Subject: Felling head for thinning, 40 a year

Hello,

We are a cooperative of thinning contractors with our own repair shop (welder, lathe, drill press). Our drivers clear young stands and roadsides with harvesters, forwarders and excavators. Handling small trees one by one costs too much. We need an accumulating guillotine felling head: it cuts a tree, keeps the cut stems standing while it takes the next ones, then lays the bunch down and loads it like a timber grapple.

It must cut 280 mm softwood with 60 kN at 170 bar, in 0.8 s at full oil flow. It should hold 150 kg of cut stems upright, at least 1.3 m above the cut. As a grapple it should open to 800 mm, close on a single 60 mm stem and lift 300 kg, usually 4 m lengths. A burst hose must not drop the load.

Our cranes end in a double eye, 80 mm wide, for a 35 mm pin. They give 170 to 200 bar and 80 to 160 l/min through one pressure and one tank line, a separate pair of lines for a rotator, and 24 V through a twelve-core cable. The rotator should have the usual face, six M16 on a 173 mm circle with a 40 mm centring spigot, and turn the head through at least 270°. Please keep the head below 750 kg with rotator and link, and below 1.9 m from rotator face to ground when felling.

It works in snow, mud and brush, and drivers will set it down on stones. We would take 40 a year and aim at a build cost near 16,000 euros.

Regards,
Purchasing, thinning cooperative

## Design

**What a cut and a bunch demand**

The head has two working positions. For felling, its lower unit points forward at the tree and the cut is horizontal. For loading, the lower unit hangs down. The hard cases are 60 kN halfway through a 280 mm stem, 300 kg in the grapple, and 150 kg of stems held upright with the grapple open. At 170 bar an 80 mm bore gives 85 kN (5,027 mm² × 17 MPa), so that is the natural size for the heavy work.

**A tall column with a tilting foot**

The 1.3 m holding height and the 1.9 m limit together set the column. I put the accumulating arms directly under the rotator and the tilt pin 1,235 mm below its face. When felling, the middle of the arms is 1,480 mm above the blade, and the lowest face, the guards, is 1,692 mm below the rotator (1,235 + 457).

The tilt cylinder could stand behind the column, where brush and stems would strike it. Inside, a column 200 mm wide takes its 95 mm tube. Its lever is shortest in the felling position, 60 mm, and gives 5.2 kNm there. The lower unit (about 300 kg at 0.4 m) and a 300 kg bunch at 0.65 m need about 3.1 kNm.

**Shearing against the blade**

One option is a knife pushed by a central 80 mm cylinder. It would use only 1.4 l of oil, but something must close behind the stem to take the thrust, and that gate needs its own drive. Instead, two jaws close round the stem and press it onto a fixed blade. The jaws are both gate and drive, and the cutting force stays within one welded plate.

Each jaw has an 80 mm cylinder on a 130 mm heel. Halfway through a 280 mm stem the force is 2 × 85.5 kN × 130/178 × 0.57 = 71 kN without friction. Here 178 mm is the lever of the jaw's push on the stem and 0.57 the share of it that points at the blade.

The blade is 12 mm wear steel of 450 HB with a 19° bevel, butt-welded to its plate. Two ribs stiffen it, 320 mm apart inside, so a full stem passes between them. The guards are 8 mm wear steel, because the head is set down on them.

**Letting the blade travel**

The grapple holds the stem still, so the blade must travel the stem's diameter. The guillotine therefore rides on two 40 mm bars with 280 mm of travel. A 35 mm cylinder with a 25 mm rod pulls it forward with 8 kN (471 mm² × 17 MPa), in parallel with the jaws. A valve with a 2 mm orifice steadies the slide; it opens at 110 bar when the jaws drag the plate faster.

**One cylinder for two tines**

A cylinder per tine would need a flow divider to keep them in step. One 80 mm cylinder and a crossed timing rod do it mechanically and save a cylinder, which helps the cost target. The left tine is wide and the right one passes between its plates, so they open to about 900 mm and close on a 53 mm stem.

The cylinder's lever is shortest with the tines open, 31 mm, which still gives 2.6 kNm. A 300 kg bunch at the tips asks for about 1.8 kNm at their full reach (2.94 kN × 0.62 m). Tines are 15 mm wear steel.

**Keeping cut stems on their feet**

Two arms press the stems against toothed rests above and below. One 50 mm cylinder and another timing rod drive both. When the arms are closed, the lever is at least 54 mm: 33.4 kN × 0.054 m = 1.8 kNm, or some 6 kN of clamping at 0.3 m. With friction on both sides of the bunch, 150 kg needs a coefficient of about 0.12.

To take a new stem, the arms must draw out past it. Their tips are hinged, fold inward by up to 85° and are straightened by a spring. The right arm is the left one upside down, so the tips pass each other.

**Plate, pins and shared cylinders**

Forty heads a year do not pay for casting patterns or press dies. The structure is laser-cut S355, bent on the brake where needed and MAG-welded, which the customer's shop can also repair. Holes that must line up are reamed or bored after welding.

Four of the six cylinders have an 80 mm bore and share pistons, glands and seals. This is the main saving in machined parts.

The two 25 mm rods carry their pistons on M16 studs. With an M18 stud, the shoulder in the arm cylinder would see 375 MPa at 200 bar (34.2 kN / 91 mm²), slightly above the yield of S355. With M16 it sees 227 MPa (35.2 kN / 155 mm²), and the stud 176 MPa when the rod pulls (29.5 kN / 167 mm²).

Pins are 42CrMo4, induction-hardened. Where an 80 mm cylinder bears on a 35 mm pin, the bush sees 100.5 kN / (35 × 24 mm) = 120 MPa at 200 bar. I use case-hardened steel bushes there, and bronze on the main hinges. Shims at the hub ends take up weld tolerance.

**Bought rotator and link**

A 10 t vane rotator gives about 2.0 kNm at 170 bar. A 300 kg bunch 4 m long has an inertia of 400 kg m², so reaching 120°/s in one second needs 0.84 kNm. The rotator hangs on a standard link with 35 mm pins.

**Oil and cable past a turning joint**

A valve block under the hood has four sections: tilt, grapple, cut and arms. Only two supply hoses and one cable then have to pass the rotator, in one wrapped hanging loop meant for ±150°. Orifices set the speeds of tilt, grapple and arms. Each of those three cylinders carries a dual counterbalance valve, so a burst hose leaves the oil locked in.

A cut takes 2.1 l: 2 × 5,027 mm² × 198 mm for the jaws and 0.13 l for the slide. In 0.8 s that is 159 l/min. Each jaw cylinder takes 75 l/min of it, so its elbows are bored to at least 9 mm and stand in 13 mm ports. The 6 mm elbows of the other cylinders would lose five times the pressure there, (9/6)⁴. The head has no sensors or circuit board; nine coils are switched from the carrier.

**Building it up and getting back in**

The tilt cylinder goes into the column first, then the valve block, rotator and accumulator. The lower unit is built separately: grapple cylinder, tines, slide cylinder, guillotine and finally the slide bars. It is then shimmed and pinned to the column. The hood follows once the head hangs from its link, and comes off with three screws. Headed pins have a flat against a welded keeper, so one spanner loosens the nut; the jaw pins need a second spanner.

**Check against the brief**

- Cutting force, 60 kN at 170 bar: 71 kN calculated without friction; to be tested.
- Cut in 0.8 s: missed for the largest stems. With 6 mm elbows on the jaw cylinders, a 280 mm stem that needs the full force would take an estimated 0.9 s at 200 bar and 1.2 s at 170 bar. The wider elbows win back part of this, but the feed hoses still throttle the flow, and the time has to be worked out again. Stems up to about 200 mm cut at lower pressure but need the same 159 l/min, of 160 l/min at most, so 0.8 s isn't shown for them either. Before release the jaw cylinders need wider feed hoses. The right one turns in a radius of about 65 mm, too tight for the next size, so new paths must be found for them. The cut valve's pressure loss at 159 l/min must be checked, and cuts through 200 mm and 280 mm stems must be timed at 170 bar.
- Holding height, 1.3 m: met, 1.48 m at the middle of the arms.
- 150 kg held upright: to be tested on wet and icy bark.
- Grapple opening and smallest stem: met, about 900 mm against 800 mm, and 53 mm against 60 mm.
- 300 kg lift: met by calculation, with 2.6 kNm at the weakest lever against 1.8 kNm. A full grapple of green 4 m logs may weigh about 450 kg, so the driver must not simply fill it. Some will all the same, so tines, frame, pins and holding valve must be proved for 450 kg by calculation and load test before release, perhaps at a cost in mass.
- Load held after a hose burst: valves are on the cylinders; to be tested.
- Crane eye, rotator face and supply: met, with an 81 mm fork and 35 mm pin for the 80 mm eye, six M16 on 173 mm round a 40 mm bore, one pressure and one tank hose, two rotator hoses and a twelve-pole 24 V plug.
- Rotation, 270°: 300° planned; the hose loop is to be tested at both ends.
- Mass, 750 kg: estimated at 680 kg with rotator, link and the tip of the crane; to be weighed.
- Height, 1.9 m: met, 1.69 m.
- Snow, mud and stones: to be tested.
- Build cost, 16,000 euros: not costed; prices of bought parts and shop hours must be added up before release. Plate weldments, shared cylinder parts and timing rods serve it.

One weak spot remains. If the jaws stall at 200 bar with all the force on one side of the blade, the blade's ears come close to yield by estimate. Their stress at the pin holes must be calculated before release, and the ears thickened if no reserve is left; this also needs a strain-gauge test. The model does not yet contain the wider feed hoses for the jaw cylinders, nor any strengthening for 450 kg or of the blade's ears.

design.py (build123d, millimetres) builds the pieces and their assembly, and ends with product, the parts list, where each made piece names the folder of its shop programs. Its other words: bodies: what moves as one, the first standing still; joins: how the copies of a body hold; joints: a tree, each at 0 in the pose drawn; stops: copies that meet at the end of a range; loops: pins that close a linkage; springs: their two ends; cables: drawn only; order: each copy with the way it comes from, and how far; show: about six seconds of the product at work; stands: false if it is held, hung or bolted down; mounted: what a wall, door or bench holds; bends: pressed aside as the other moves; part_of: the larger machine; yearly: how many are made in a year; spec: the ratings, loads, sizes and flows of such a product; drives: what moves each axis; tools: tool points with their payload. Part 1 of 4:

FILE: design.py
"""Accumulating guillotine felling head: extra-high accumulator, single-movement guillotine for 280 mm stems.

x is crosswise, y points to the tree, z is up; the rotator's axis is x = y = 0."""
from math import acos, atan2, cos, degrees, dist, pi, radians, sin, tan

from build123d import *


def polar(r, angle, centre=(0, 0)):
    return centre[0] + r * cos(radians(angle)), centre[1] + r * sin(radians(angle))


def bearing(a, b):
    return degrees(atan2(b[1] - a[1], b[0] - a[0]))


def timed(angle, half_span, crank, rod):
    """Angle of the right crank of a crossed timing rod, for an angle of the left one."""
    pin, pivot = polar(crank, angle, (-half_span, 0)), (half_span, 0)
    reach = dist(pin, pivot)
    spread = degrees(acos((crank ** 2 + reach ** 2 - rod ** 2) / (2 * crank * reach)))
    return (bearing(pivot, pin) + (spread if pin[1] > 0 else -spread)) % 360


# Fits and pivots
LEAD = 1  # lead-in of bores and shaft ends
PLAY = 0.05  # pins f7 in H7 holes
WELD_GAP = 0.3  # cut holes round welded tubes
REAM_STOCK = 0.4
MAIN_PIN, EYE_PIN, SMALL_PIN = 40, 35, 25
JAW_SLEEVE = 60
SEAT = {JAW_SLEEVE: 68, MAIN_PIN: 48, EYE_PIN: 41, SMALL_PIN: 30}  # H7, for bushes
DRY_SEAT = 28  # H7, for ISO 3547 bushes
BUSH_PRESS, BUSH_PLAY = 0.05, 0.08  # a bush closes by its press
GREASE_GROOVE, GROOVE_DEPTH = 3, 0.8  # in the hardened bushes
PIN_HEAD = {MAIN_PIN: 52, EYE_PIN: 46, SMALL_PIN: 34}
PIN_THREAD = {MAIN_PIN: (20, 2.5, 32), EYE_PIN: (20, 2.5, 32), SMALL_PIN: (12, 1.75, 19)}  # size, pitch, length
WASHER = {27: (28, 60, 10), 20: (22, 60, 4), 16: (17, 50, 3), 12: (13, 37, 3)}  # ISO 7093; M27: DIN 7349
HEAD_T, HEAD_FLAT = 6, 1.5  # a head's flat lies this far outside the shank, against a welded keeper
KEEPER_W, KEEPER_L, KEEPER_GAP = 8, 22, 0.3
SAFETY_PIN, SAFETY_LENGTH, SAFETY_IN = 4, 28, 10  # ISO 8752, behind the nuts that carry the head
NIPPLE_D, NIPPLE_PITCH, NIPPLE_DEPTH, GREASE_OUT = 6, 1, 8, 4  # DIN 71412 A M6
LARGE_NIPPLE, LONG_GRIP = 12, 80  # long pins take a wider way and an M12 x 1 nipple
HUB_D, HUB_BORE, HUB_SEAT, BUSH_FLANGE, BUSH_COLLAR = 70, 44, 40, 3, 60
SHIM_D, SHIM_T, END_FLOAT = 50, 1.5, 1  # DIN 988; thicker or thinner shims take up the 2 that a weldment may be out
HUB_ENDS = 2 * (BUSH_FLANGE + SHIM_T) + END_FLOAT
BOSS_D, BOSS_T = 64, 15
EYE_T, EYE_BUSH, FORK_GAP = 25, 27, 28

# The tilt pin is the datum of all heights
TILT_Y, TILT_Z, TILT_RANGE = -200, 811, 90

# Hanger and rotator
TOP_Z = TILT_Z + 1235
BOOM_YAW, BOOM_W, BOOM_H, BOOM_WALL, BOOM_STUB, BOOM_NOSE, BOOM_DROP = -35, 140, 180, 6, 560, 70, 55  # the crane's tip
BOOM_EYE_X = 14
BRACKET_T, SUPPLY_Z, BRACKET_Z, COUPLER, SUPPLY_COUPLER, COUPLER_TAIL = 16, BOOM_DROP + 140, BOOM_DROP + 25, 60, 130, 40
SUPPLY_ENDS, PLUG_END, ROTATOR_ENDS = [(122, -435), (122, -365)], (122, -310), [(-100, -100), (-100, -142)]
FEED_THREAD, LOOP_THREAD, PLUG_THREAD = 26, 18, 16  # ISO 8434-1 18L and 12L, and the cable's plug; all of pitch 1.5
ROTATOR_D, ROTATOR_NECK, ROTATOR_FLANGE, ROTATOR_FLANGE_T = 222, 140, 210, 25
ROTATOR_PCD, ROTATOR_HOLE = 173, 17  # the standard rotator face, six M16
ROTATOR_BOLTS = [polar(ROTATOR_PCD / 2, 30 + 60 * k) for k in range(6)]
STATOR_Z, SWAY_Z, SWING_Z = TOP_Z + 110, TOP_Z + 400, TOP_Z + 550
ROTATOR_GAP, HANGER_WIDTH = 74, 130
SWING_RANGE, SWAY_RANGE, ROTATOR_TURN = (-55, 90), (-85, 85), 150  # the hoses limit the rotator
ROTATOR_PORTS, ROTATOR_PORT_Z = (-24, 24), 160
ROTATOR_HOSE, ROTATOR_SLEEVE = 17, 48  # compact two-wire DN10 hose, rated for bends of radius 65
ROTATOR_LOOP, ROTATOR_LOOP_R, ROTATOR_LOOP_ARC = (-145, -114, TOP_Z + 405), 90, (280, 105)

# Column; its side view is measured from the tilt pin
COLUMN_HALF, COLUMN_T = 100, 8
COLUMN_OUT = COLUMN_HALF + COLUMN_T
FRONT_FOOT, FRONT_LEAN = 38, 19
BACK_Y, BACK_KNEE_Z, BACK_END_Z, BACK_LEAN, BACK_BEND_R = -235, TILT_Z + 835, TILT_Z + 170, 5, 20
BACK_END_Y = BACK_Y - (BACK_KNEE_Z - BACK_END_Z) * tan(radians(BACK_LEAN))
ARCH_HALF, ARCH_RISE = 40, 75
TRIM_X, TRIM_LENGTH, TRIM_GRIP, TRIM_WALL, TRIM_CROWN = 68, 48, 12, 2.5, 4  # edge guards over the slide's hoses
THROAT_Y = -40  # front edge of the sides behind the accumulator
HOSE_GATE, HOSE_GATE_SIZE, GATE_LIP, GATE_LIP_T = (-180, TILT_Z + 420), (84, 80), 14, 6
TILT_TOP = (-30, TILT_Z + 885)  # upper pin of the tilt cylinder
TILT_LEVER, TILT_LEVER_ANGLE = 120, 135
TILT_BOSS_D, CROSS_D, CROSS_WALL, CROSS_REACH, CROSS_WEB_T = 55, 80, 10, 77, 25
COLUMN_CROSS_ANGLE, EAR_CROSS_ANGLE = 10, 243
STOP_OFFSET, DAMPER_D, DAMPER_H, DAMPER_X, DAMPER_REACH, SHELF_T = 90, 50, 40, 28, 118, 12
DAMPER_SQUEEZE = 5
SHELF_Z = TILT_Z + STOP_OFFSET + DAMPER_H - DAMPER_SQUEEZE
SHELF_HALF, SHELF_REACH = 60, 148

# Accumulator frame
TOP_T, DECK_HALF, TOP_FRONT = 20, 310, 148
FLOOR_Z, FLOOR_T, FLOOR_BACK = TOP_Z - 270, 12, -84
ROOM = TOP_Z - TOP_T - FLOOR_Z
LIP_H, LIP_T = 38, 10
CREST_Y, CREST_T, CREST_END, CREST_PEAK, CREST_HALF = TOP_FRONT - 6, 8, 60, 122, 165
RIM_HALF, RIM_Y, RIM_FRONT, RIM_H, RIM_T = 182, -242, -45, 62, 6
POST_Y, POST_FRONT, POST_IN, POST_T = -14, 56, 216, 6
POST_BAR_W, POST_BAR_T = 68, 25
BEND_R = 14  # inside radius of all 6 mm plate
CUP_D, CUP_BORE, CUP_H = 90, 70, 42
REST_HALF, REST_T, REST_TOOTH = 150, 10, 30

# Hood, inside sizes
HOOD_T, HOOD_R = 4, 5
HOOD_HALF, HOOD_Y, HOOD_FACET, HOOD_FRONT = 236, -408, 50, -88
HOOD_TOP, HOOD_LOW, HOOD_CHIN, CHIN_ANGLE, CHIN_HALF, HOOD_RAKE = TOP_Z - 74, TOP_Z - 350, 175, 30, 117, 38
HOOD_SCREW, CHIN_SCREW = (-128, TOP_Z - 170), 155
STANDOFF_D = 25
LOCK_WASHER = (8.7, 16.6, 2.5)  # DIN 25201 M8, the wide pair, under the chin's bolt

# Accumulating arms; an arm is measured along itself from its pivot, and outward
ARM_X, ARM_Y, ARM_ANGLE, ARM_RANGE, ARM_LENGTH = 235, 100, 147, 105, 225
ARM_Z = FLOOR_Z + ROOM / 2
ARM_H, ARM_T, ARM_DROP, ARM_ROOT = 120, 10, 13, 45
ARM_HUB = ROOM - HUB_ENDS
WEB_FROM, WEB_TO, WEB_OUT, WEB_T = 25, 155, 54, 8
ARM_LEVER, ARM_LEVER_ANGLE, ARM_RAM_BASE = 66, 337, (245, 27)
ARM_CRANK, ARM_CRANK_ANGLE, ARM_ROD, ARM_ROD_T, ARM_ROD_Z = 75, 340, 455, 15, FLOOR_Z + 26
RIGHT_CRANK_ANGLE = timed(ARM_CRANK_ANGLE, ARM_X, ARM_CRANK, ARM_ROD)
TIP_T, TIP_END, TIP_HUB_D, TIP_FOLD = 20, (206, -78), 45, 85
TIP_HUB = ARM_H - 2 * ARM_T - 1
TIP_ROOT, TIP_TAIL, TIP_TAIL_R, STOP_D = 36, (-58, -6), 14, 25
TAIL_FACE = bearing(TIP_TAIL, (0, 0)) - degrees(acos((TIP_TAIL_R - TIP_ROOT) / dist(TIP_TAIL, (0, 0))))
TIP_STOP = polar(TIP_TAIL_R + STOP_D / 2, TAIL_FACE, (ARM_LENGTH + TIP_TAIL[0], TIP_TAIL[1]))
TIP_LUG, SPRING_ANCHOR, PEG_D, PEG_NECK, PEG_GROOVE, PEG_END = polar(46, 150), (52, 4), 12, 9, 4, 5
CROSS_PIN_D, CROSS_PIN_Z = 8, -30
SPRING_D, SPRING_WIRE, SPRING_COILS, SPRING_FREE, SPRING_Z = 25, 2.8, 30, 126, 26
SPRING_HOOK = (ARM_LENGTH + TIP_LUG[0], TIP_LUG[1])
SPRING_SEAT = (PEG_NECK + SPRING_WIRE) / 2
SPRING_FITTED = dist(SPRING_ANCHOR, SPRING_HOOK) + 2 * SPRING_SEAT

# Grapple frame
GRAPPLE_Y, FRAME_HALF, FRAME_ROOM, END_T = -250, 350, 330, 12
TINE_X, TINE_Z = 270, TILT_Z - 375
FRAME_LOW, FRAME_THROAT, FRAME_SHOULDER, FRAME_TOP = TINE_Z - 65, TINE_Z - 50, TINE_Z + 158, TINE_Z + 200
SKIRT_H, SKIRT_T = 68, 8
BEAM_GAP, BEAM_W, RIB_W = 80, 97, 48
BEAM_H = BEAM_GAP + 2 * END_T
FRAME_FRONT, FRAME_BACK = GRAPPLE_Y + FRAME_ROOM / 2 + END_T, GRAPPLE_Y - FRAME_ROOM / 2 - END_T
EAR_X, EAR_T = 116, 15
TILT_HUB = 2 * EAR_X - HUB_ENDS
TILT_BOSS = EAR_X + EAR_T - FORK_GAP / 2
SPUR_X, SPUR_HALF, SPUR_REACH = 250, 75, 75

# Tines, drawn as the left one, turned outward by TINE_SHUT
TINE_T, TINE_ROOT, TINE_SHUT, TINE_OPEN, TINE_MORE = 15, 47, 72, 68, 32  # they open to 900 and shut on a 53 stem
OUTER_TINE_Y, INNER_TINE_Y = 105, 35
TINE_HUB = FRAME_ROOM - HUB_ENDS
TINE_CENTRE, TINE_R, TINE_ARC = (182, -470), 420, (135, 195)
BRACE, BRACE_D, BRACE_WALL = (-100, -48), 45, 5
STRIP_T = 6
TINE_LEVER, TINE_LEVER_ANGLE, TINE_ROD, LEVER_R = 78, 27, 528, 33
LEVER_WRAP, LEVER_HORN = (65, -205), 43
TINE_RAM_BASE = (286, FRAME_SHOULDER - BEAM_H / 2)
LINK_Y = INNER_TINE_Y + TINE_T / 2 + FORK_GAP / 2
LEVER_Y = INNER_TINE_Y + TINE_T + FORK_GAP
TINE_CRANK_ANGLE = timed(TINE_LEVER_ANGLE + TINE_SHUT, TINE_X, TINE_LEVER, TINE_ROD)
INNER_CRANK_ANGLE = 180 - TINE_CRANK_ANGLE - TINE_SHUT

# Guillotine; its face is measured from the height of the jaw pins
BLADE_Y, BLADE_T, PLATE_HALF = -590, 12, 190
JAW_X, JAW_Z, JAW_RANGE, JAW_T, JAW_GAP, JAW_ROOT = 230, TILT_Z - 365, 105, 20, 15, 55
EDGE_DROP, EDGE_HALF, BEVEL_ANGLE, EDGE_LAND = 57, 180, 19, 0.6
SEAM_SIDE, SEAM_MID = 150, 170
SEAM_BEVEL, SEAM_ANGLE = 8, 45  # the weld's groove, on the stem's side
BAR_X, BAR_Z, BAR_TOP, BAR_R, BAR_WAIST, BAR_T = 246, JAW_Z + 625, JAW_Z + 672, 42, 38, 15
STRAP_W, STRAP_T, STRAP_LOW = 35, 8, JAW_Z + 240
PLATE_HOLE, PLATE_HOLES = 12, [(side * 75, z) for side in (-1, 1) for z in (204, 526)]
BLADE_RIB_X, BLADE_RIB_H, BLADE_RIB_Z = 160, 60, (65, 150, 340, 560)
JAW_STACK = JAW_GAP + 2 * JAW_T + 1
SLEEVE_LENGTH = (JAW_STACK - BLADE_T) / 2
HEEL, HEEL_ANGLE, HEEL_R = 130, 74, 38
HEEL_PIN = polar(HEEL, HEEL_ANGLE)
HEEL_WAIST = (-60, 82, -40)  # clears the clevis of the shut jaw
JAW_CENTRE, JAW_R, JAW_ARC = (-400, -452), 560, (39, 10)
JAW_BEVEL, JAW_BEVEL_ANGLE, JAW_RUN_OUT = 6, 35, 4
GUARD_Y, GUARD_T, GUARD_R, GUARD_IN, GUARD_TOP, GUARD_LOW, GUARD_WING = -657, 8, 24, 160, 225, 25, 45
GUARD_OUT = (395, 428)
SLIDE_Y, SLIDE_X, SLIDE_TRAVEL, SLIDE_LOW, SLIDE_TOP = -510, 76, 280, TINE_Z, TINE_Z + 560
BRIDGE_T, BRIDGE_BACK, BRIDGE_NOTCH, CARRIAGE_T = 20, -552, 45, 25
SLIDE_PINS, LUG_R, LUG_T = ((SLIDE_LOW + FRAME_THROAT) / 2, BAR_TOP - 11), 23, 10
CARRIAGE_ZS = (SLIDE_LOW + BRIDGE_T + SLIDE_TRAVEL + CARRIAGE_T, SLIDE_TOP - BRIDGE_T - CARRIAGE_T)  # their inner faces
SLIDE_TUBE, SLIDE_TUBE_D, SLIDE_TUBE_WALL = CARRIAGE_ZS[1] - CARRIAGE_ZS[0], 60, 5
SLIDE_WIPER, SLIDE_BUSH_IN = 4, 5
LUG_LEG, LUG_HOLLOW = 35, 30  # the leg of a crossbar lug passes behind the slide cylinder

# Cylinders of one size share their caps, glands, pistons and seals
RATED_BAR, PEAK_BAR, TANK_BAR, CUT_SECONDS = 170, 200, 10, 0.8
LARGE = dict(bore=80, tube=95, rod=40, pin=EYE_PIN, eye=34, cap=8, spigot=12, piston=64, gland=40, flange=10,
             thread=(85, 2, 18), stud=(27, 2, 54), bevel=6, rod_bevel=8, wrench=8, lock=(8, 1.25, 12), lock_z=-46,
             rod_lead=(LEAD, LEAD))  # at the shoulder: across, along
SMALL = dict(bore=50, tube=62, rod=25, pin=SMALL_PIN, eye=25, cap=6, spigot=10, piston=60, gland=32, flange=8,
             thread=(54, 1.5, 14), stud=(16, 1.5, 45), bevel=4.5, rod_bevel=5, wrench=6, lock=(4, 0.7, 6), lock_z=-39,
             rod_lead=(0.55, 1.5))  # a shallow ramp leaves the thin rod a shoulder for its piston
SLIM = dict(SMALL, bore=35, tube=55, cap=5, spigot=6, piston=30, gland=29, thread=(40, 1.5, 14), stud=(16, 1.5, 27), wrench=3, lock_z=-21)
STUD_CORD, STUD_GROOVE, STUD_PLAY, STUD_RELIEF = 1.5, (2.5, 1.2), 0.4, 5  # the relief in pitches
STUD_LEAD, STUD_LEAD_ANGLE, STUD_LEAD_R = 0.9, 20, 0.2  # ISO 3601-2 lead-in of the stud ring's seat, with rounded edges
SEAL_W, SEAL_DEPTH, WIPER_W, WIPER_DEPTH, CORD, CORD_GROOVE = 6, 3, 3, 3, 3, (4, 2.4)
PORT_D, PORT_IN, PISTON_STEP, RUN_PLAY, END_PLAY, SPANNER_HOLE = 10, 6, 6, 0.1, 0.15, 6
WRENCH_DEPTH = 5
JAW_PORT_D = 13  # each jaw cylinder takes 75 l/min
THROTTLE, SLIDE_VALVE_BAR, SLIDE_VALVE_LENGTH, SLIDE_VALVE_SEAT, SLIDE_VALVE_THREAD = 2, 110, 80, 16, 9
BANJO, PORT_BOSS_H, HOLDER_T, HOLDER_X, HOLDER_Y, HOLDER_PORTS, HOLDER_STUB = 14, 12, 28, (-16, 64), (-16, 38), (18, 48), 8
JAW_EYE_R, JAW_FOOT, LONG_WAIST, LONG_FOOT = 48, 52, 50, 70
CLEVIS_THROAT, CLEVIS_BASE, CLEVIS_T, CLEVIS_R = 80, 25, 12, 27
CLEVIS_GAP = 2 * JAW_T + JAW_GAP + 2

# Valve block: four ISO 4401-05 faces
BLOCK_X, BLOCK_V, BLOCK_T, BLOCK_Z = (-224, 118), (-60, 60), 65, TOP_Z - 197
STATIONS = {"arms": -144, "grapple": -72, "cut": 0, "tilt": 72}
VALVE_SCREWS = [(x, v) for x in (-23, 23) for v in (-27, 27)]
# Seen on the block with P on top, A is on the left, B on the right and T at the lower left; here P lies toward -x
VALVE_P, VALVE_T, VALVE_A, VALVE_B, VALVE_PORT = (-16.7, 0), (9.5, -23.8), (-1.6, -10.3), (-1.6, 10.3), 11
GALLERY_D, GALLERY_DEPTH, GALLERIES = 18, 41, (4, -28)  # pressure, tank
WORK_X, WORK_DEPTH = -5, 18  # the work bores pass 3.5 beside the tank ports
INLETS = (-30, 30)
RELIEF_X, RELIEF_PORT, RELIEF_ROOM, RELIEF_BORE, RELIEF_WAIST, RELIEF_NOSE = -188, 33, 41, 25, 22, 53  # M33 x 2
ORIFICE_THREAD, ORIFICE_LENGTH, LARGE_ORIFICE, SMALL_ORIFICE = 10, 8, 2.4, 1.5  # M10 x 1
ORIFICE_CORE, ORIFICE_SEAT, ORIFICE_FEED = 9, 14, 6  # the tap drill's point is the seat, and a narrower way feeds it
ORIFICE_OVERALL, ORIFICE_NOSE, ORIFICE_TIP, POINT_ANGLE = 14, 8, 5, 118
METERED = {"arms": "Small orifice", "grapple": "Large orifice", "tilt": "Large orifice"}
BIG_PORT, WORK_PORT, PORT_DEPTH = 22, 16, 14  # ISO 9974 M22 x 1.5 and M16 x 1.5
BLOCK_SCREWS = [(x, v) for x in (-75, 75) for v in (-48, 36)]
ELBOW_H, ELBOW_REACH = 20, 36
BRANCHES = [(ELBOW_H, 27), (ELBOW_H + 42, 27), (ELBOW_H + 76, 19)]  # height, and the union nut across its flats: 15L, 15L, 10L
FEED_REACH, FEED_Z, LOOP_Y = 34, TOP_Z + 32, -170
CABLE_X, CABLE_D, CABLE_HOLE = 140, 12, 24
BOX_AT, BOX_SIZE, BOX_SCREW = (-165, TOP_Z - 95), (90, 100, 55), 54


def cylinder(size, seconds, lengths, foot=None, head=None):
    """Sizes of a cylinder whose stroke runs between two pin distances in a time."""
    foot, head, piston = foot or size["eye"], head or size["eye"], size["piston"]
    shut, stroke = min(lengths), abs(lengths[1] - lengths[0])
    floor = foot + size["cap"] + size["spigot"]
    return dict(size, foot=foot, head=head, shut=shut, stroke=stroke, seconds=seconds,
                barrel=size["spigot"] + END_PLAY + piston + stroke + size["gland"], shank=shut - floor - END_PLAY - piston - head)


def tilt_pin(turn):
    return polar(TILT_LEVER, TILT_LEVER_ANGLE + turn, (TILT_Y, TILT_Z))


def lever_pin(turn):
    return polar(TINE_LEVER, TINE_LEVER_ANGLE + TINE_SHUT + turn, (-TINE_X, TINE_Z))


def arm_pin(turn):
    return polar(ARM_LEVER, ARM_LEVER_ANGLE - turn, (-ARM_X, ARM_Y))


def heel_pin(turn):
    return polar(HEEL, HEEL_ANGLE - turn, (JAW_X, JAW_Z))


def front_edge(z):
    """How far the column's front lies ahead of the tilt pin at a height."""
    return FRONT_FOOT + (z - TILT_Z) * tan(radians(FRONT_LEAN))


TILT_RAM = cylinder(LARGE, 1.5, [dist(TILT_TOP, tilt_pin(a)) for a in (0, TILT_RANGE)])
GRAPPLE_RAM = cylinder(LARGE, 1, [dist(TINE_RAM_BASE, lever_pin(a)) for a in (-TINE_OPEN, TINE_MORE)], LONG_FOOT, LONG_FOOT)
JAW_RAM = cylinder(LARGE, CUT_SECONDS, [dist((BAR_X, BAR_Z), heel_pin(a)) for a in (0, JAW_RANGE)], JAW_FOOT, CLEVIS_THROAT + CLEVIS_BASE)
ARM_RAM = cylinder(SMALL, 1, [dist(ARM_RAM_BASE, arm_pin(a)) for a in (0, ARM_RANGE)])
SLIDE_RAM = cylinder(SLIM, CUT_SECONDS, [SLIDE_PINS[1] - SLIDE_PINS[0] - s for s in (0, SLIDE_TRAVEL)])
FLOOR_FRONT = TILT_Y + front_edge(FLOOR_Z - FLOOR_T)


def headed(d, grip, greased=(), **more):
    """Sizes of a headed pin. greased: where grease comes out, measured from the middle toward the nut."""
    return dict(d=d, grip=grip, shank=grip, greased=greased, nipple=LARGE_NIPPLE if grip > LONG_GRIP else NIPPLE_D, nipple_end="head",
                head=PIN_HEAD[d], head_t=HEAD_T, flat=d / 2 + HEAD_FLAT, flats=(1,), thread=PIN_THREAD[d], pinned=False) | more


def either_side(distance):
    return [-distance, distance]


PINS = {
    "Hanger pin": headed(EYE_PIN, HANGER_WIDTH, either_side(25), thread=(20, 2.5, 42), pinned=True),
    "Tilt pin": headed(MAIN_PIN, 2 * (EAR_X + EAR_T + BOSS_T)),
    "Tilt cylinder pin": headed(EYE_PIN, 2 * (EAR_X + EAR_T), [0]),
    "Tine pin": headed(MAIN_PIN, FRAME_ROOM + 2 * (END_T + BOSS_T)),
    "Lever pin": headed(EYE_PIN, 2 * LEVER_Y + TINE_T, either_side(LINK_Y)),
    "Eye pin": headed(EYE_PIN, FORK_GAP + 2 * TINE_T, [0]),
    # Its shank is short, so that the nut (650 N m, 160 kN) clamps both sleeves on the blade; a spanner holds its two flats
    "Jaw pin": headed(MAIN_PIN, JAW_STACK, either_side((BLADE_T + SLEEVE_LENGTH) / 2), shank=JAW_STACK - 2,
                      head=JAW_SLEEVE, head_t=12, flat=25, flats=(1, -1), thread=(27, 2, 41)),
    # Its head lies under the guard, so it is greased from the open side
    "Heel pin": headed(EYE_PIN, CLEVIS_GAP + 2 * CLEVIS_T, either_side((EYE_BUSH + 1) / 2), nipple_end="tail"),
    "Arm pin": headed(MAIN_PIN, ROOM + TOP_T + FLOOR_T),
    "Small eye pin": headed(SMALL_PIN, FORK_GAP + 2 * ARM_T, [0]),
    "Crank pin": headed(SMALL_PIN, ARM_ROD_T + 2 + 2 * ARM_T),
}

ARC = "arc"
UP = (Align.CENTER, Align.CENTER, Align.MIN)
DOWN = (Align.CENTER, Align.CENTER, Align.MAX)


# Sketches and features that many pieces share

def profile(*points):
    """A closed outline: (x, y) is a corner, (x, y, r) a rounded corner, (x, y, ARC) the middle of an arc."""
    with BuildSketch() as sketch:
        with BuildLine():
            for k, point in enumerate(points):
                before, after = points[k - 1], points[(k + 1) % len(points)]
                if ARC in point:
                    ThreePointArc(before[:2], point[:2], after[:2])
                elif ARC not in after:
                    Line(point[:2], after[:2])
        make_face()
        for point in points:
            if len(point) == 3 and ARC not in point:
                fillet(sketch.vertices().sort_by_distance((*point[:2], 0))[0], point[2])
    return sketch.sketch


def symmetric(*half):
    """The right half of an outline, from the bottom up, completed by its mirror image."""
    return [*half, *((-p[0], *p[1:]) for p in reversed(half) if p[0])]


def lobes(*circles):
    """An outline of tangents, anticlockwise round circles (x, y, r); a negative radius is a hollow, 0 a corner."""
    normals = [bearing(a, b) - degrees(acos((a[2] - b[2]) / dist(a[:2], b[:2])))
               for a, b in zip(circles, circles[1:] + circles[:1])]
    with BuildSketch() as sketch:
        with BuildLine():
            for k, here in enumerate(circles):
                after, sweep_angle = circles[(k + 1) % len(circles)], (normals[k] - normals[k - 1]) % 360
                if here[2]:
                    middle = normals[k - 1] + (sweep_angle if here[2] > 0 else sweep_angle - 360) / 2
                    ThreePointArc(*(polar(here[2], a, here) for a in (normals[k - 1], middle, normals[k])))
                Line(polar(here[2], normals[k], here), polar(after[2], normals[k], after))
        make_face()
    return sketch.sketch


def section(*points):
    """Half section (radius, z) of a round piece."""
    return Plane.XZ * profile(*points)


def along(origin, way, x_way=None):
    """A place whose z axis points along way."""
    return Plane(origin=origin, z_dir=way, x_dir=x_way).location


def holes(d, *centres):
    with Locations(*centres):
        Hole(d / 2)


def bores(d, top, *centres):
    """Bored holes with a lead-in at the top face."""
    with Locations(*((x, y, top) for x, y in centres)):
        CounterSinkHole(d / 2, d / 2 + LEAD, counter_sink_angle=90)


def drilling(at, way, d, depth):
    with Locations(along(at, way)):
        Cylinder(d / 2, depth, align=UP, mode=Mode.SUBTRACT)


def point_length(d, tip=0):
    """Length of a drill's point between two diameters."""
    return (d - tip) / 2 / tan(radians(POINT_ANGLE / 2))


def drill_point(at, way, d, depth):
    with Locations(along(at, way) * Pos(0, 0, depth)):
        Cone(d / 2, 0, point_length(d), align=UP, mode=Mode.SUBTRACT)


def stub(at, way, d, length):
    with Locations(along(at, way)):
        Cylinder(d / 2, length, align=UP)


def hexagon(at, way, flats, length, mode=Mode.ADD):
    with BuildSketch(Plane(origin=at, z_dir=way)) as sketch:
        RegularPolygon(flats / 2, 6, major_radius=False)
    extrude(sketch.sketch, length, mode=mode)


def panel(points, cuts=(), flanges=None):
    """A flat of a bent piece: its outline, cut-outs (x, y, width, height) and flanges {edge: (angle, panel)}."""
    return dict(points=points, cuts=cuts, flanges=flanges or {})


def flange(width, *points, **more):
    """A flat that starts at a bend of this width; x runs along the bend from its middle."""
    return panel([(-width / 2, 0), (width / 2, 0), *points], **more)


def panel_face(flat):
    with BuildSketch() as sketch:
        add(profile(*flat["points"]))
        for x, y, width, height in flat["cuts"]:
            with Locations((x, y)):
                if width == height:
                    Circle(width / 2, mode=Mode.SUBTRACT)
                else:
                    SlotOverall(max(width, height), min(width, height), rotation=90 * (height > width), mode=Mode.SUBTRACT)
    return sketch.sketch


def bend_edge(flat, edge):
    """Place and width of the bend on an edge of a flat."""
    a, b = flat["points"][edge], flat["points"][(edge + 1) % len(flat["points"])]
    return Pos((a[0] + b[0]) / 2, (a[1] + b[1]) / 2) * Rot(0, 0, bearing(b, a)), dist(a[:2], b[:2])


def fold(flat, t, r, at=Location()):
    """Adds a flat, then its bends and the flanges beyond them."""
    extrude(at * panel_face(flat), t, dir=Plane(at).z_dir)
    for edge, (angle, beyond) in flat["flanges"].items():
        place, width = bend_edge(flat, edge)
        height = t + r if angle > 0 else -r
        hinge = Plane(at * place * Pos(0, 0, height))
        cross = at * place * Rot(90, 0, 0) * profile(*symmetric((width / 2, 0), (width / 2, t)))
        revolve(cross, Axis(hinge.origin, hinge.x_dir * angle), abs(angle))
        fold(beyond, t, r, hinge.location * Rot(angle, 0, 0) * Pos(0, 0, -height))


def strip(width, length, t):
    with BuildPart() as part:
        Box(width, length, t, align=(Align.CENTER, Align.MIN, Align.MIN))
    return part.part


def ring(bore, outside, length):
    with BuildPart() as part:
        Cylinder(outside / 2, length, align=UP)
        if bore:
            Hole(bore / 2)
    return part.part


def sleeve(bore, outside, length, lead=LEAD):
    with BuildPart() as part:
        Cylinder(outside / 2, length, align=UP)
        Hole(bore / 2)
        chamfer(part.edges().filter_by(GeomType.CIRCLE), lead)
    return part.part


def plain_bush(pin, length):
    return sleeve(pin + BUSH_PLAY, SEAT[pin] + BUSH_PRESS, length, LEAD / 2)


def groove(inner, outer, z, width):
    revolve(section((inner / 2, z), (outer / 2, z), (outer / 2, z + width), (inner / 2, z + width)), Axis.Z, mode=Mode.SUBTRACT)


def hard_bush(pin, length):
    """Case-hardened, with a grease groove; it bears 150 MPa in a slow swing."""
    with BuildPart() as part:
        add(plain_bush(pin, length))
        groove(pin, pin + BUSH_PLAY + 2 * GROOVE_DEPTH, (length - GREASE_GROOVE) / 2, GREASE_GROOVE)
    return part.part


def hub(length, nipple_z):
    """Pivot tube with a bush seat in each end and a grease nipple between them."""
    with BuildPart() as part:
        Cylinder(HUB_D / 2, length)
        Hole(HUB_BORE / 2)
        for end in (1, -1):
            with Locations(along((0, 0, end * length / 2), (0, 0, end))):
                CounterSinkHole(SEAT[MAIN_PIN] / 2, SEAT[MAIN_PIN] / 2 + LEAD, HUB_SEAT, 90)
        drilling((HUB_D / 2, 0, nipple_z), (-1, 0, 0), NIPPLE_D, HUB_D / 2)
    return part.part


def lever(length, root, end, pin, t):
    with BuildPart() as part:
        extrude(lobes((0, 0, root), (length, 0, end)), t)
        holes(HUB_D + WELD_GAP, (0, 0))
        bores(pin, t, (length, 0))
    return part.part


def timing_rod(length, eye, half, offset, seat, t):
    """Its shank is cut back on one side at each end, to pass the hubs."""
    with BuildPart() as part:
        with BuildSketch():
            side = 1 if offset > 0 else -1
            edge = [(0, side * eye), (length / 2, side * eye), (length - 110, side * half - offset), (length, side * half - offset)]
            add(profile(*edge, *((length - x, -y) for x, y in edge)))
            with Locations((0, 0), (length, 0)):
                Circle(eye)
        extrude(amount=t)
        bores(seat, t, (0, 0), (length, 0))
    return part.part


def lug(r, foot, bore, t, foot_half=None):
    """An eye round the origin, with a flat foot toward -y."""
    foot_half = foot_half or r
    with BuildPart() as part:
        extrude(lobes((0, 0, r), (-foot_half, -foot, 0), (foot_half, -foot, 0)), t)
        bores(bore, t, (0, 0))
    return part.part


# The tip of the crane's boom, from which the head hangs

def make_boom_tip():
    with BuildPart() as part:
        with BuildSketch():
            RectangleRounded(BOOM_W, BOOM_H, 2 * BOOM_WALL)
            RectangleRounded(BOOM_W - 2 * BOOM_WALL, BOOM_H - 2 * BOOM_WALL, BOOM_WALL, mode=Mode.SUBTRACT)
        extrude(amount=BOOM_STUB)
    return part.part


def make_boom_shield():
    with BuildPart() as part:
        extrude(profile(*symmetric((BOOM_W / 2 + 15, -10, 10), (BOOM_W / 2 + 15, 320, 60))), COLUMN_T)
    return part.part


def make_boom_eye():
    return lug(40, BOOM_DROP, SEAT[EYE_PIN], EYE_T, BOOM_NOSE - 10)


def make_supply_bracket():
    with BuildPart() as part:
        extrude(profile((BOOM_W / 2, -470), (158, -470, 30), (158, -284, 30), (BOOM_W / 2, -284)), BRACKET_T)
        holes(FEED_THREAD + 1, *SUPPLY_ENDS)
        holes(PLUG_THREAD, PLUG_END)  # M16 x 1.5
    return part.part


def make_rotator_bracket():
    with BuildPart() as part:
        extrude(profile((-BOOM_W / 2, -72), (-126, -72, 20), (-126, -170, 20), (-BOOM_W / 2, -170)), BRACKET_T)
        holes(LOOP_THREAD + 1, *ROTATOR_ENDS)
    return part.part


# Column

def from_tilt(y, z, *more):
    return (y - TILT_Y, z - TILT_Z, *more)


BOX_HOLES = [from_tilt(BOX_AT[0] + side * BOX_SCREW, BOX_AT[1]) for side in (-1, 1)]


def make_column_side():
    step, top = FLOOR_Z - FLOOR_T, TOP_Z - TOP_T
    with BuildPart() as part:
        with BuildSketch():
            add(profile((FRONT_FOOT, 0), from_tilt(FLOOR_FRONT, step), from_tilt(THROAT_Y, step),
                        from_tilt(THROAT_Y, top), from_tilt(BACK_Y, top), from_tilt(BACK_Y, BACK_KNEE_Z),
                        from_tilt(BACK_END_Y, BACK_END_Z), (-88, 148, 30), (-50, 112, 40), (-46, 0)))
            Circle(52)
            with Locations(from_tilt(*HOSE_GATE)):
                RectangleRounded(*HOSE_GATE_SIZE, 25, mode=Mode.SUBTRACT)
        extrude(amount=COLUMN_T)
        holes(HUB_D + WELD_GAP, (0, 0))
        holes(TILT_BOSS_D + WELD_GAP, from_tilt(*TILT_TOP))
        holes(6, *BOX_HOLES)  # M6
    return part.part


def make_gate_lip():
    """Sheds snow and twigs over the opening for the hoses."""
    half = HOSE_GATE_SIZE[0] / 2
    with BuildPart() as part:
        extrude(profile(*symmetric((half, 0), (half, GATE_LIP, 10))), GATE_LIP_T)
    return part.part


FRONT_LOW = SHELF_Z + SHELF_T


def make_column_front():
    return strip(2 * COLUMN_HALF, int((FLOOR_Z - FLOOR_T - FRONT_LOW) / cos(radians(FRONT_LEAN)) - 3), COLUMN_T)


def column_back_flats():
    """Upright behind the valve block, with ways for its hoses; it leans back below, with an arch for the tilt rod."""
    setback = BACK_BEND_R * tan(radians(BACK_LEAN / 2))
    low = (BACK_KNEE_Z - BACK_END_Z) / cos(radians(BACK_LEAN)) - setback
    block = BLOCK_Z - BACK_KNEE_Z
    cuts = [(x, block + v, 11, 11) for x, v in BLOCK_SCREWS]
    cuts += [(x, block + v, 40, 40) for x, v in zip(INLETS, GALLERIES)]
    for way, v in zip((-1, 1), BLOCK_V):
        cuts += [(STATIONS[name] + WORK_X, block + v + way * ELBOW_H, 30, 30) for name in ("grapple", "tilt")]
        cuts += [(WORK_X, block + v + way * height, flats + 5, flats + 5) for height, flats in BRANCHES]
    spring = low - ARCH_RISE + ARCH_HALF
    leg = flange(2 * COLUMN_HALF, *symmetric((COLUMN_HALF, low), (ARCH_HALF, low), (ARCH_HALF, spring), (0, low - ARCH_RISE, ARC)))
    return panel(symmetric((COLUMN_HALF, setback), (COLUMN_HALF, TOP_Z - TOP_T - BACK_KNEE_Z)), cuts, {3: (BACK_LEAN, leg)})


def make_column_back():
    with BuildPart() as part:
        fold(column_back_flats(), COLUMN_T, BACK_BEND_R)
    return part.part


def make_tilt_hub():
    return hub(TILT_HUB, 0)


def make_tilt_boss():
    return sleeve(EYE_PIN, TILT_BOSS_D, TILT_BOSS)


def make_column_tube():
    """Carries the tilt cylinder's thrust from its bosses to the column's sides."""
    return ring(CROSS_D - 2 * CROSS_WALL, CROSS_D, 2 * COLUMN_HALF)


def make_ear_tube():
    return ring(CROSS_D - 2 * CROSS_WALL, CROSS_D, 2 * EAR_X)


def make_boss_web():
    """A saddle between a boss and its cross tube."""
    boss, tube = (TILT_BOSS_D + WELD_GAP) / 2, (CROSS_D + WELD_GAP) / 2
    with BuildPart() as part:
        extrude(profile(polar(boss, 60), (boss, 0, ARC), polar(boss, -60), (boss / 2, -boss), (CROSS_REACH - tube / 2, -tube),
                        polar(tube, 240, (CROSS_REACH, 0)), (CROSS_REACH - tube, 0, ARC), polar(tube, 120, (CROSS_REACH, 0)),
                        (CROSS_REACH - tube / 2, tube), (boss / 2, boss)), CROSS_WEB_T)
    return part.part


DAMPERS = [(side * DAMPER_X, DAMPER_REACH) for side in (-1, 1)]


def make_damper_shelf():
    shoulder = round(front_edge(SHELF_Z))
    with BuildPart() as part:
        extrude(profile(*symmetric((COLUMN_HALF, 45), (COLUMN_HALF, shoulder), (SHELF_HALF, shoulder, 6),
                                   (SHELF_HALF, SHELF_REACH, 4))), SHELF_T)
        holes(10, *DAMPERS)  # M10
    return part.part


def make_damper_gusset():
    reach = SHELF_REACH - 5 - front_edge(FRONT_LOW)
    rise = (reach - 8) / tan(radians(FRONT_LEAN))
    with BuildPart() as part:
        extrude(profile((0, 0), (reach, 0), (reach, rise - 3), (reach - 8, rise)), COLUMN_T)
    return part.part


FEED_Y = BACK_Y + FEED_REACH
LOOP_X = -RIM_HALF + FEED_Y - RIM_Y


def make_top_plate():
    side = HOOD_HALF + HOOD_T
    with BuildPart() as part:
        extrude(profile(*symmetric((side, HOOD_Y + HOOD_FACET, 10), (side, FLOOR_BACK, 30), (DECK_HALF, POST_Y - 10, 20),
                                   (DECK_HALF, TOP_FRONT, 5), (REST_HALF + 20, TOP_FRONT, 15), (REST_HALF, FLOOR_FRONT))), TOP_T)
        holes(ROTATOR_HOLE, *ROTATOR_BOLTS)
        holes(44, *((x, FEED_Y) for x in INLETS), (LOOP_X, LOOP_Y))  # hose ways
        holes(CABLE_HOLE, (CABLE_X, BOX_AT[0]))  # cable way
        bores(MAIN_PIN, TOP_T, (-ARM_X, ARM_Y), (0, 0), (ARM_X, ARM_Y))  # the middle one centres the rotator
    return part.part


def make_floor_plate():
    with BuildPart() as part:
        extrude(profile(*symmetric((COLUMN_OUT, THROAT_Y), (COLUMN_OUT, FLOOR_BACK), (DECK_HALF - 30, FLOOR_BACK, 30),
                                   (DECK_HALF, POST_Y - 10, 20), (DECK_HALF, FLOOR_FRONT))), FLOOR_T)
        bores(MAIN_PIN, FLOOR_T, (-ARM_X, ARM_Y), (ARM_X, ARM_Y))
    return part.part


def make_floor_lip():
    with BuildPart() as part:
        extrude(profile((0, 0), (0, -LIP_H), (DECK_HALF - COLUMN_OUT, -LIP_H, 12), (DECK_HALF - COLUMN_OUT, 0)), LIP_T)
    return part.part


def make_stem_rest():
    """Toothed vee; the arms press the bunch against two of them, one above and one below."""
    teeth = [(x, 30 + x / 6 + 12 * (x % REST_TOOTH == 0)) for x in range(REST_HALF, -1, -REST_TOOTH // 2)]
    with BuildPart() as part:
        extrude(profile(*symmetric((REST_HALF, 0), *teeth)), REST_T)
    return part.part


def make_crest():
    """Keeps the stems off the rotator."""
    with BuildPart() as part:
        extrude(profile(*symmetric((DECK_HALF, 0), (DECK_HALF, CREST_END, 15), (CREST_HALF, CREST_PEAK, 40))), CREST_T)
    return part.part


def rim_flats():
    half, reach, feed = RIM_HALF - RIM_T - BEND_R, RIM_FRONT - RIM_Y - RIM_T - BEND_R, FEED_Z - TOP_Z
    loop = (feed - RIM_H / 2, LOOP_Y - RIM_Y - RIM_T - BEND_R, 19, 19)
    right = flange(RIM_H, (RIM_H / 2, reach), (-RIM_H / 2, reach, 40))
    left = flange(RIM_H, (RIM_H / 2, reach, 40), (-RIM_H / 2, reach), cuts=[loop])
    return panel(symmetric((half, 0), (half, RIM_H)), [(x, feed, 27, 27) for x in INLETS], {0: (-90, right), 2: (-90, left)})


def make_rim():
    with BuildPart() as part:
        fold(rim_flats(), RIM_T, BEND_R)
    return part.part


def post_flats():
    back, side = DECK_HALF - POST_IN - POST_T - BEND_R, POST_FRONT - POST_Y - POST_T - BEND_R
    wing = flange(ROOM, (ROOM / 2, side), (-ROOM / 2, side))
    return panel([(0, -ROOM / 2), (back, -ROOM / 2), (back, ROOM / 2), (0, ROOM / 2)], flanges={1: (-90, wing)})


def make_post():
    with BuildPart() as part:
        fold(post_flats(), POST_T, BEND_R)
    return part.part


def make_post_lug():
    foot = POST_Y + POST_T - ARM_RAM_BASE[1]
    with BuildPart() as part:
        extrude(lobes((0, 0, LUG_R), (-LUG_R, foot, 0), (POST_BAR_W - LUG_R, foot, 0)), LUG_T)
        bores(SMALL_PIN, LUG_T, (0, 0))
    return part.part


def make_post_bar():
    """Backs the right post, on which the accumulator's cylinder stands."""
    return strip(POST_BAR_W, ROOM, POST_BAR_T)


def make_nut_cup():
    return ring(CUP_BORE, CUP_D, CUP_H)


# Hood

def hood_flats():
    """One blank: the back, a facet and a side to the left and right, a brow above and a chin below."""
    relief, gap = 5, 1
    corner, chin_corner = HOOD_R * tan(radians(45 / 2)), HOOD_R * tan(radians(CHIN_ANGLE / 2))
    half, low, top = HOOD_HALF - HOOD_FACET - corner, chin_corner, HOOD_TOP - HOOD_LOW - corner
    slant, height, middle = HOOD_FACET / sin(radians(45)), top - low - 2 * relief, (top + low) / 2
    drop = HOOD_FACET / tan(radians(CHIN_ANGLE))
    side_top = HOOD_TOP - HOOD_LOW + HOOD_FACET * (1 - corner / slant) - gap
    side_low = -drop * (1 - corner / slant) + gap
    side_half, side_middle = (side_top - side_low) / 2, (side_top + side_low) / 2
    start_y = HOOD_Y + HOOD_FACET + corner

    def wing(up):
        rim = [(up * side_half, 8), (up * (side_half + 5), 14), (up * (side_half + 5), HOOD_FRONT - 12 - start_y),
               (up * (HOOD_RAKE - side_half), HOOD_FRONT - start_y, 8)]
        screw = (up * (HOOD_SCREW[1] - HOOD_LOW - side_middle), HOOD_SCREW[0] - start_y, 12, 12)
        side = flange(2 * side_half, *rim[::up], cuts=[screw])
        ends = [(up * (z - middle), slant - 2 * corner) for z in (side_top, side_low)]
        return flange(height, *ends[::up], flanges={2: (-45, side)})

    knee = HOOD_FACET / sin(radians(CHIN_ANGLE)) - chin_corner
    brow = flange(2 * (half - relief), *symmetric((half + 8, 15), (HOOD_HALF - 2 * gap, slant - corner)))
    chin = flange(2 * (half - relief), *symmetric((half + 9, 18), (HOOD_HALF - 2 * gap, knee), (CHIN_HALF + 20, knee + 45, 15),
                                                  (CHIN_HALF, HOOD_CHIN - chin_corner, 10)),
                  cuts=[(0, CHIN_SCREW - chin_corner, 10, 10)])
    back = symmetric((half - relief, low), (half, low + relief), (half, top - relief), (half - relief, top))
    return panel(back, flanges={3: (-45, brow), 7: (-CHIN_ANGLE, chin), 1: (-45, wing(-1)), 5: (-45, wing(1))})


def make_hood():
    with BuildPart() as part:
        fold(hood_flats(), HOOD_T, HOOD_R)
    return part.part


STANDOFF, STANDOFF_TAP = HOOD_HALF - COLUMN_OUT, 22


def make_hood_standoff():
    with BuildPart() as part:
        Cylinder(STANDOFF_D / 2, STANDOFF, align=UP)
        drilling((0, 0, STANDOFF), (0, 0, -1), 10, STANDOFF_TAP)  # M10
        drilling((0, 0, STANDOFF), (0, 0, -1), 8.5, STANDOFF_TAP + 6)
    return part.part


CHIN_AT = polar(CHIN_SCREW, CHIN_ANGLE - 90, (HOOD_Y, HOOD_LOW))
CHIN_HOLE = 22


def chin_bracket_flats():
    """A tab behind the hood's chin, on a leg that stands square on the column's back."""
    angle = 90 - CHIN_ANGLE - BACK_LEAN
    centre = polar(BACK_BEND_R + COLUMN_T, CHIN_ANGLE, polar(CHIN_HOLE, CHIN_ANGLE + 90, CHIN_AT))
    leg = (BACK_Y - centre[0]) * cos(radians(BACK_LEAN)) - (BACK_KNEE_Z - centre[1]) * sin(radians(BACK_LEAN))
    return panel(symmetric((20, -16, 8), (20, CHIN_HOLE)), flanges={1: (180 - angle, flange(40, (20, leg), (-20, leg)))})


def make_chin_bracket():
    with BuildPart() as part:
        fold(chin_bracket_flats(), COLUMN_T, BACK_BEND_R)
        drilling((0, 0, 0), (0, 0, 1), 8, COLUMN_T)  # M8
    return part.part


# Accumulating arms

ARM_NIPPLE = 75


def make_arm_hub():
    return hub(ARM_HUB, ARM_NIPPLE)


def make_arm_plate():
    with BuildPart() as part:
        extrude(lobes((0, 0, ARM_ROOT), (*TIP_STOP, STOP_D / 2 + ARM_T), (ARM_LENGTH, 0, 32), (ARM_LENGTH + 46, 14, 12),
                      (WEB_TO, WEB_OUT - 14, 20), (WEB_FROM, WEB_OUT - 14, 20)), ARM_T)
        holes(HUB_D + WELD_GAP, (0, 0))
        holes(STOP_D + WELD_GAP, TIP_STOP)
        holes(PEG_D + WELD_GAP, SPRING_ANCHOR)
        bores(DRY_SEAT, ARM_T, (ARM_LENGTH, 0))
    return part.part


def make_arm_web():
    return strip(ARM_H - 2 * ARM_T, WEB_TO - WEB_FROM, WEB_T)


def make_arm_lever():
    return lever(ARM_LEVER, ARM_ROOT, SMALL["eye"] - 1, SMALL_PIN, ARM_T)


def make_arm_crank():
    return lever(ARM_CRANK, ARM_ROOT, SMALL["eye"] - 1, SMALL_PIN, ARM_T)


def make_arm_timing_rod():
    return timing_rod(ARM_ROD, SMALL["eye"], 14, -10, DRY_SEAT, ARM_ROD_T)


def make_tip_stop():
    return ring(0, STOP_D, ARM_H)


def grooved_peg(groove):
    """The spring's loop lies in a groove at this height."""
    with BuildPart() as part:
        Cylinder(PEG_D / 2, groove + PEG_END, align=UP)
        add(Pos(0, 0, groove - PEG_GROOVE / 2) * ring(PEG_NECK, PEG_D, PEG_GROOVE), mode=Mode.SUBTRACT)
    return part.part


def make_spring_anchor():
    return grooved_peg(ARM_H / 2 + SPRING_Z)


def make_spring_peg():
    return grooved_peg(TIP_T / 2 + SPRING_Z)

def make_arm_tip():
    x, y = TIP_END
    with BuildPart() as part:
        with BuildSketch():
            add(lobes((0, 0, TIP_ROOT), (*TIP_LUG, 18), (*TIP_TAIL, TIP_TAIL_R)))
            add(profile((0, -34), (105, -42, ARC), (x - 6, y - 4), (x + 3, y - 3, ARC), (x + 3, y + 7), (112, 6, ARC), (0, 35)))
        extrude(amount=TIP_T)
        holes(TIP_HUB_D + WELD_GAP, (0, 0))
        holes(PEG_D + WELD_GAP, TIP_LUG)
    return part.part


def make_tip_hub():
    with BuildPart() as part:
        Cylinder(TIP_HUB_D / 2, TIP_HUB)
        Hole(SMALL_PIN / 2)
        chamfer(part.edges().filter_by(GeomType.CIRCLE), LEAD)
        drilling((TIP_HUB_D / 2, 0, CROSS_PIN_Z), (-1, 0, 0), CROSS_PIN_D, TIP_HUB_D)
    return part.part


def make_tip_pin():
    with BuildPart() as part:
        Cylinder((SMALL_PIN - PLAY) / 2, ARM_H)
        chamfer(part.edges().filter_by(GeomType.CIRCLE), LEAD)
        drilling((SMALL_PIN / 2, 0, CROSS_PIN_Z), (-1, 0, 0), CROSS_PIN_D, SMALL_PIN)
    return part.part


def make_tip_spring():
    with BuildPart() as part:
        add(ring(SPRING_D - 2 * SPRING_WIRE, SPRING_D, SPRING_FITTED))
        with Locations((0, 0, 0), (0, 0, SPRING_FITTED)):
            Box(PEG_NECK + 8, SPRING_D, 2 * (SPRING_SEAT + PEG_D / 2), mode=Mode.SUBTRACT)
    return part.part


# Grapple frame

def frame_end(*hand_holes):
    low, shoulder = FRAME_LOW - TINE_Z, FRAME_SHOULDER - TINE_Z
    with BuildPart() as part:
        extrude(profile(*symmetric((70, FRAME_THROAT - TINE_Z), (170, low), (FRAME_HALF - 14, low, 10), (FRAME_HALF - 14, 40, 40),
                                   (FRAME_HALF, shoulder - SKIRT_H), (FRAME_HALF, shoulder),
                                   (EAR_X + EAR_T + 10, FRAME_TOP - TINE_Z))), END_T)
        bores(MAIN_PIN, END_T, (-TINE_X, 0), (TINE_X, 0))
        for x, z in hand_holes:
            holes(PIN_HEAD[EYE_PIN] + 4, (-x, z - TINE_Z))
    return part.part


def make_frame_end():
    return frame_end()


def make_frame_front():
    """The lever pin is greased and drawn through a hole in it."""
    return frame_end(lever_pin(0))


def make_frame_skirt():
    return strip(FRAME_ROOM, SKIRT_H, SKIRT_T)


def make_frame_beam():
    """With two flanges, the right skirt is a channel that takes the thrust of the grapple's cylinder."""
    return strip(FRAME_ROOM, BEAM_H, SKIRT_T)


def make_beam_flange():
    return strip(FRAME_ROOM, BEAM_W, END_T)


def make_frame_rib():
    """Backs the lugs of the slide cylinder."""
    return strip(RIB_W, FRAME_TOP - FRAME_THROAT, EAR_T)


def make_beam_lug():
    return lug(BEAM_GAP / 2, FRAME_HALF - SKIRT_T - TINE_RAM_BASE[0], EYE_PIN, TINE_T)


def make_stem_spur():
    with BuildPart() as part:
        extrude(profile((-SPUR_HALF, 0), (SPUR_HALF, 0), (SPUR_HALF, SPUR_REACH + 10, 8), (-SPUR_HALF, 25, 10)), LIP_T)
    return part.part


def make_tilt_ear():
    front, back, end = (y - TILT_Y for y in (FRAME_FRONT - END_T, FRAME_BACK, BRIDGE_BACK))
    seat, low, top = (z - TILT_Z for z in (FRAME_TOP, SLIDE_LOW, SLIDE_TOP))
    pin = from_tilt(*tilt_pin(0))
    with BuildPart() as part:
        with BuildSketch():
            add(lobes((0, 0, 50), (*pin, 44), (-175, 70, -35), (back + 15, 50, -15), (back, top, 0), (end, top, 0), (end, low, 0),
                      (back, low, 0), (back, seat, 0), (55, seat - 20, -20), (85, seat - 80, 0), (front, seat - 80, 0),
                      (front, seat, 0), (STOP_OFFSET, seat + 10, 0), (STOP_OFFSET - 40, -75, 40)))
            add(profile((-60, -30, 15), (-235, -30, 25), (-235, seat + 45, 25), (-150, seat + 45, 25)), mode=Mode.SUBTRACT)
        extrude(amount=EAR_T)
        holes(TILT_BOSS_D + WELD_GAP, pin)
        bores(MAIN_PIN, EAR_T, (0, 0))
    return part.part


STOP_PLATE = 76


def make_stop_plate():
    return strip(2 * EAR_X, STOP_PLATE, END_T)


def make_pin_boss():
    return sleeve(MAIN_PIN, BOSS_D, BOSS_T)


def make_slide_bridge():
    back, front = BRIDGE_BACK - SLIDE_Y, FRAME_BACK - SLIDE_Y
    with BuildPart() as part:
        extrude(profile(*symmetric((BRIDGE_NOTCH, front - 22, 12), (BRIDGE_NOTCH, back, 8), (EAR_X, back), (EAR_X, front))), BRIDGE_T)
        bores(MAIN_PIN, BRIDGE_T, (-SLIDE_X, 0), (SLIDE_X, 0))
    return part.part


SLIDE_BAR, BAR_TAP = SLIDE_TOP - SLIDE_LOW, 36


def make_slide_bar():
    with BuildPart() as part:
        Cylinder((MAIN_PIN - PLAY) / 2, SLIDE_BAR)
        chamfer(part.edges().filter_by(GeomType.CIRCLE), LEAD)
        for end in (1, -1):
            drilling((0, 0, end * SLIDE_BAR / 2), (0, 0, -end), 16, BAR_TAP)  # M16
            drilling((0, 0, end * SLIDE_BAR / 2), (0, 0, -end), 14, BAR_TAP + 7)
    return part.part


def make_frame_lug():
    return lug(LUG_R, FRAME_BACK - SLIDE_Y, SMALL_PIN, LUG_T, SLIDE_PINS[0] - FRAME_THROAT)


# Tines

TINE_NIPPLE = -LINK_Y


def make_tine_hub():
    return hub(TINE_HUB, TINE_NIPPLE)


def sickle():
    start, end = (polar(TINE_R, a, TINE_CENTRE) for a in TINE_ARC)
    return profile(polar(TINE_ROOT, -42), (*polar(TINE_ROOT, 30), ARC), polar(TINE_ROOT, 100), (-225, -70, ARC), (-320, -300),
                   (-312, -445, ARC), (end[0] - 32, end[1] + 2), (end[0] - 16, end[1] - 8, ARC), end,
                   (*polar(TINE_R, sum(TINE_ARC) / 2, TINE_CENTRE), ARC), start)


def make_outer_tine():
    with BuildPart() as part:
        extrude(sickle(), TINE_T)
        holes(HUB_D + WELD_GAP, (0, 0))
        holes(BRACE_D + WELD_GAP, BRACE)
    return part.part


def make_inner_tine():
    pin = polar(TINE_LEVER, INNER_CRANK_ANGLE)
    with BuildPart() as part:
        with BuildSketch():
            add(sickle())
            add(lobes((0, 0, TINE_ROOT - 2), (*pin, LEVER_R)))
        extrude(amount=TINE_T)
        holes(HUB_D + WELD_GAP, (0, 0))
        bores(EYE_PIN, TINE_T, pin)
    return part.part


STRIP_W, STRIP_ANGLE = 2 * INNER_TINE_Y - TINE_T, TINE_ARC[1] - TINE_ARC[0]


def make_tine_strip():
    """Rolled face that closes the inner tine."""
    with BuildPart() as part:
        with BuildSketch(Plane.XZ):
            Rectangle(STRIP_W, STRIP_T, align=(Align.CENTER, Align.MIN))
        revolve(axis=Axis((0, 0, TINE_R + STRIP_T), (1, 0, 0)), revolution_arc=STRIP_ANGLE)
    return part.part


BRACE_LENGTH = 2 * OUTER_TINE_Y + TINE_T


def make_tine_brace():
    return ring(BRACE_D - 2 * BRACE_WALL, BRACE_D, BRACE_LENGTH)


def make_tine_lever():
    """It hooks round three quarters of the hub and is welded on both faces; the hub's outer quarter stays smooth."""
    first, last = LEVER_WRAP
    seat, back = (HUB_D + WELD_GAP) / 2, -100
    with BuildPart() as part:
        extrude(profile(polar(seat, first), (*polar(seat, (first + last) / 2), ARC), polar(seat, last), polar(LEVER_HORN, last),
                        (*polar(TINE_ROOT - 1, (back + last) / 2), ARC), polar(TINE_ROOT + 2, back), polar(LEVER_R, -80, (TINE_LEVER, 0)),
                        (TINE_LEVER + LEVER_R, 0, ARC), polar(LEVER_R, 80, (TINE_LEVER, 0)), polar(TINE_ROOT + 2, first)), TINE_T)
        bores(EYE_PIN, TINE_T, (TINE_LEVER, 0))
    return part.part


def make_tine_timing_rod():
    return timing_rod(TINE_ROD, LARGE["eye"], 24, 14, SEAT[EYE_PIN], EYE_T)


# Guillotine

PLATE_TOP = BAR_TOP - STRAP_T


def make_guillotine_plate():
    """The blade is welded to its arched edge right through: the groove is filled flush, the root ground out and sealed from outside."""
    with BuildPart() as part:
        extrude(profile(*symmetric((0, SEAM_MID, ARC), (PLATE_HALF, SEAM_SIDE), (PLATE_HALF, PLATE_TOP - JAW_Z))), BLADE_T)
        chamfer(part.edges().filter_by(GeomType.CIRCLE).group_by(Axis.Z)[-1], SEAM_BEVEL, angle=SEAM_ANGLE)
        holes(PLATE_HOLE, *PLATE_HOLES)
    return part.part


def blade_outline():
    return profile(*symmetric((JAW_X, -EDGE_DROP), (JAW_X + EDGE_DROP, 0, ARC), polar(EDGE_DROP, 55, (JAW_X, 0)),
                              (PLATE_HALF, 98, 30), (PLATE_HALF, SEAM_SIDE), (0, SEAM_MID, ARC)))


def make_blade():
    width = (BLADE_T - EDGE_LAND) / tan(radians(BEVEL_ANGLE))
    with BuildPart() as part:
        extrude(blade_outline(), BLADE_T)
        wedge = profile((-EDGE_DROP, EDGE_LAND), (width - EDGE_DROP, BLADE_T), (-EDGE_DROP, BLADE_T))
        extrude(Plane.YZ * wedge, EDGE_HALF, both=True, mode=Mode.SUBTRACT)
        bores(MAIN_PIN, BLADE_T, (-JAW_X, 0), (JAW_X, 0))
    return part.part


def make_edge_strap():
    return strip(STRAP_W, PLATE_TOP - STRAP_LOW, STRAP_T)


def make_blade_rib():
    """On the stem's side, clear of a 280 stem, it carries the blade back past the lower carriage."""
    low, rise, fall, top = BLADE_RIB_Z
    step = STRAP_LOW - JAW_Z
    with BuildPart() as part:
        extrude(profile((0, low), (12, low), (BLADE_RIB_H, rise, 40), (BLADE_RIB_H, fall, 100), (STRAP_T + 12, top), (STRAP_T, top),
                        (STRAP_T, step), (0, step)), BLADE_T)
    return part.part


def make_crossbar_cap():
    return strip(2 * PLATE_HALF, FORK_GAP, STRAP_T)


def make_crossbar():
    top = BAR_TOP - BAR_Z
    half = [(45, top - BAR_WAIST - 60, -60), (150, -10, 40), (BAR_X, 0, BAR_R), (PLATE_HALF, top, 0)]
    with BuildPart() as part:
        extrude(lobes(*symmetric(*half)), BAR_T)
        bores(EYE_PIN, BAR_T, (-BAR_X, 0), (BAR_X, 0))
    return part.part


def make_carriage():
    back, half, notch = BLADE_Y + BLADE_T / 2 - SLIDE_Y, EAR_X - 3, SMALL["tube"] / 2 + 6
    with BuildPart() as part:
        extrude(profile(*symmetric((half, back), (half, 38, 30), (notch, 38, 30), (notch, -notch, 20))), CARRIAGE_T)
        bores(SEAT[MAIN_PIN], CARRIAGE_T, (-SLIDE_X, 0), (SLIDE_X, 0))
    return part.part
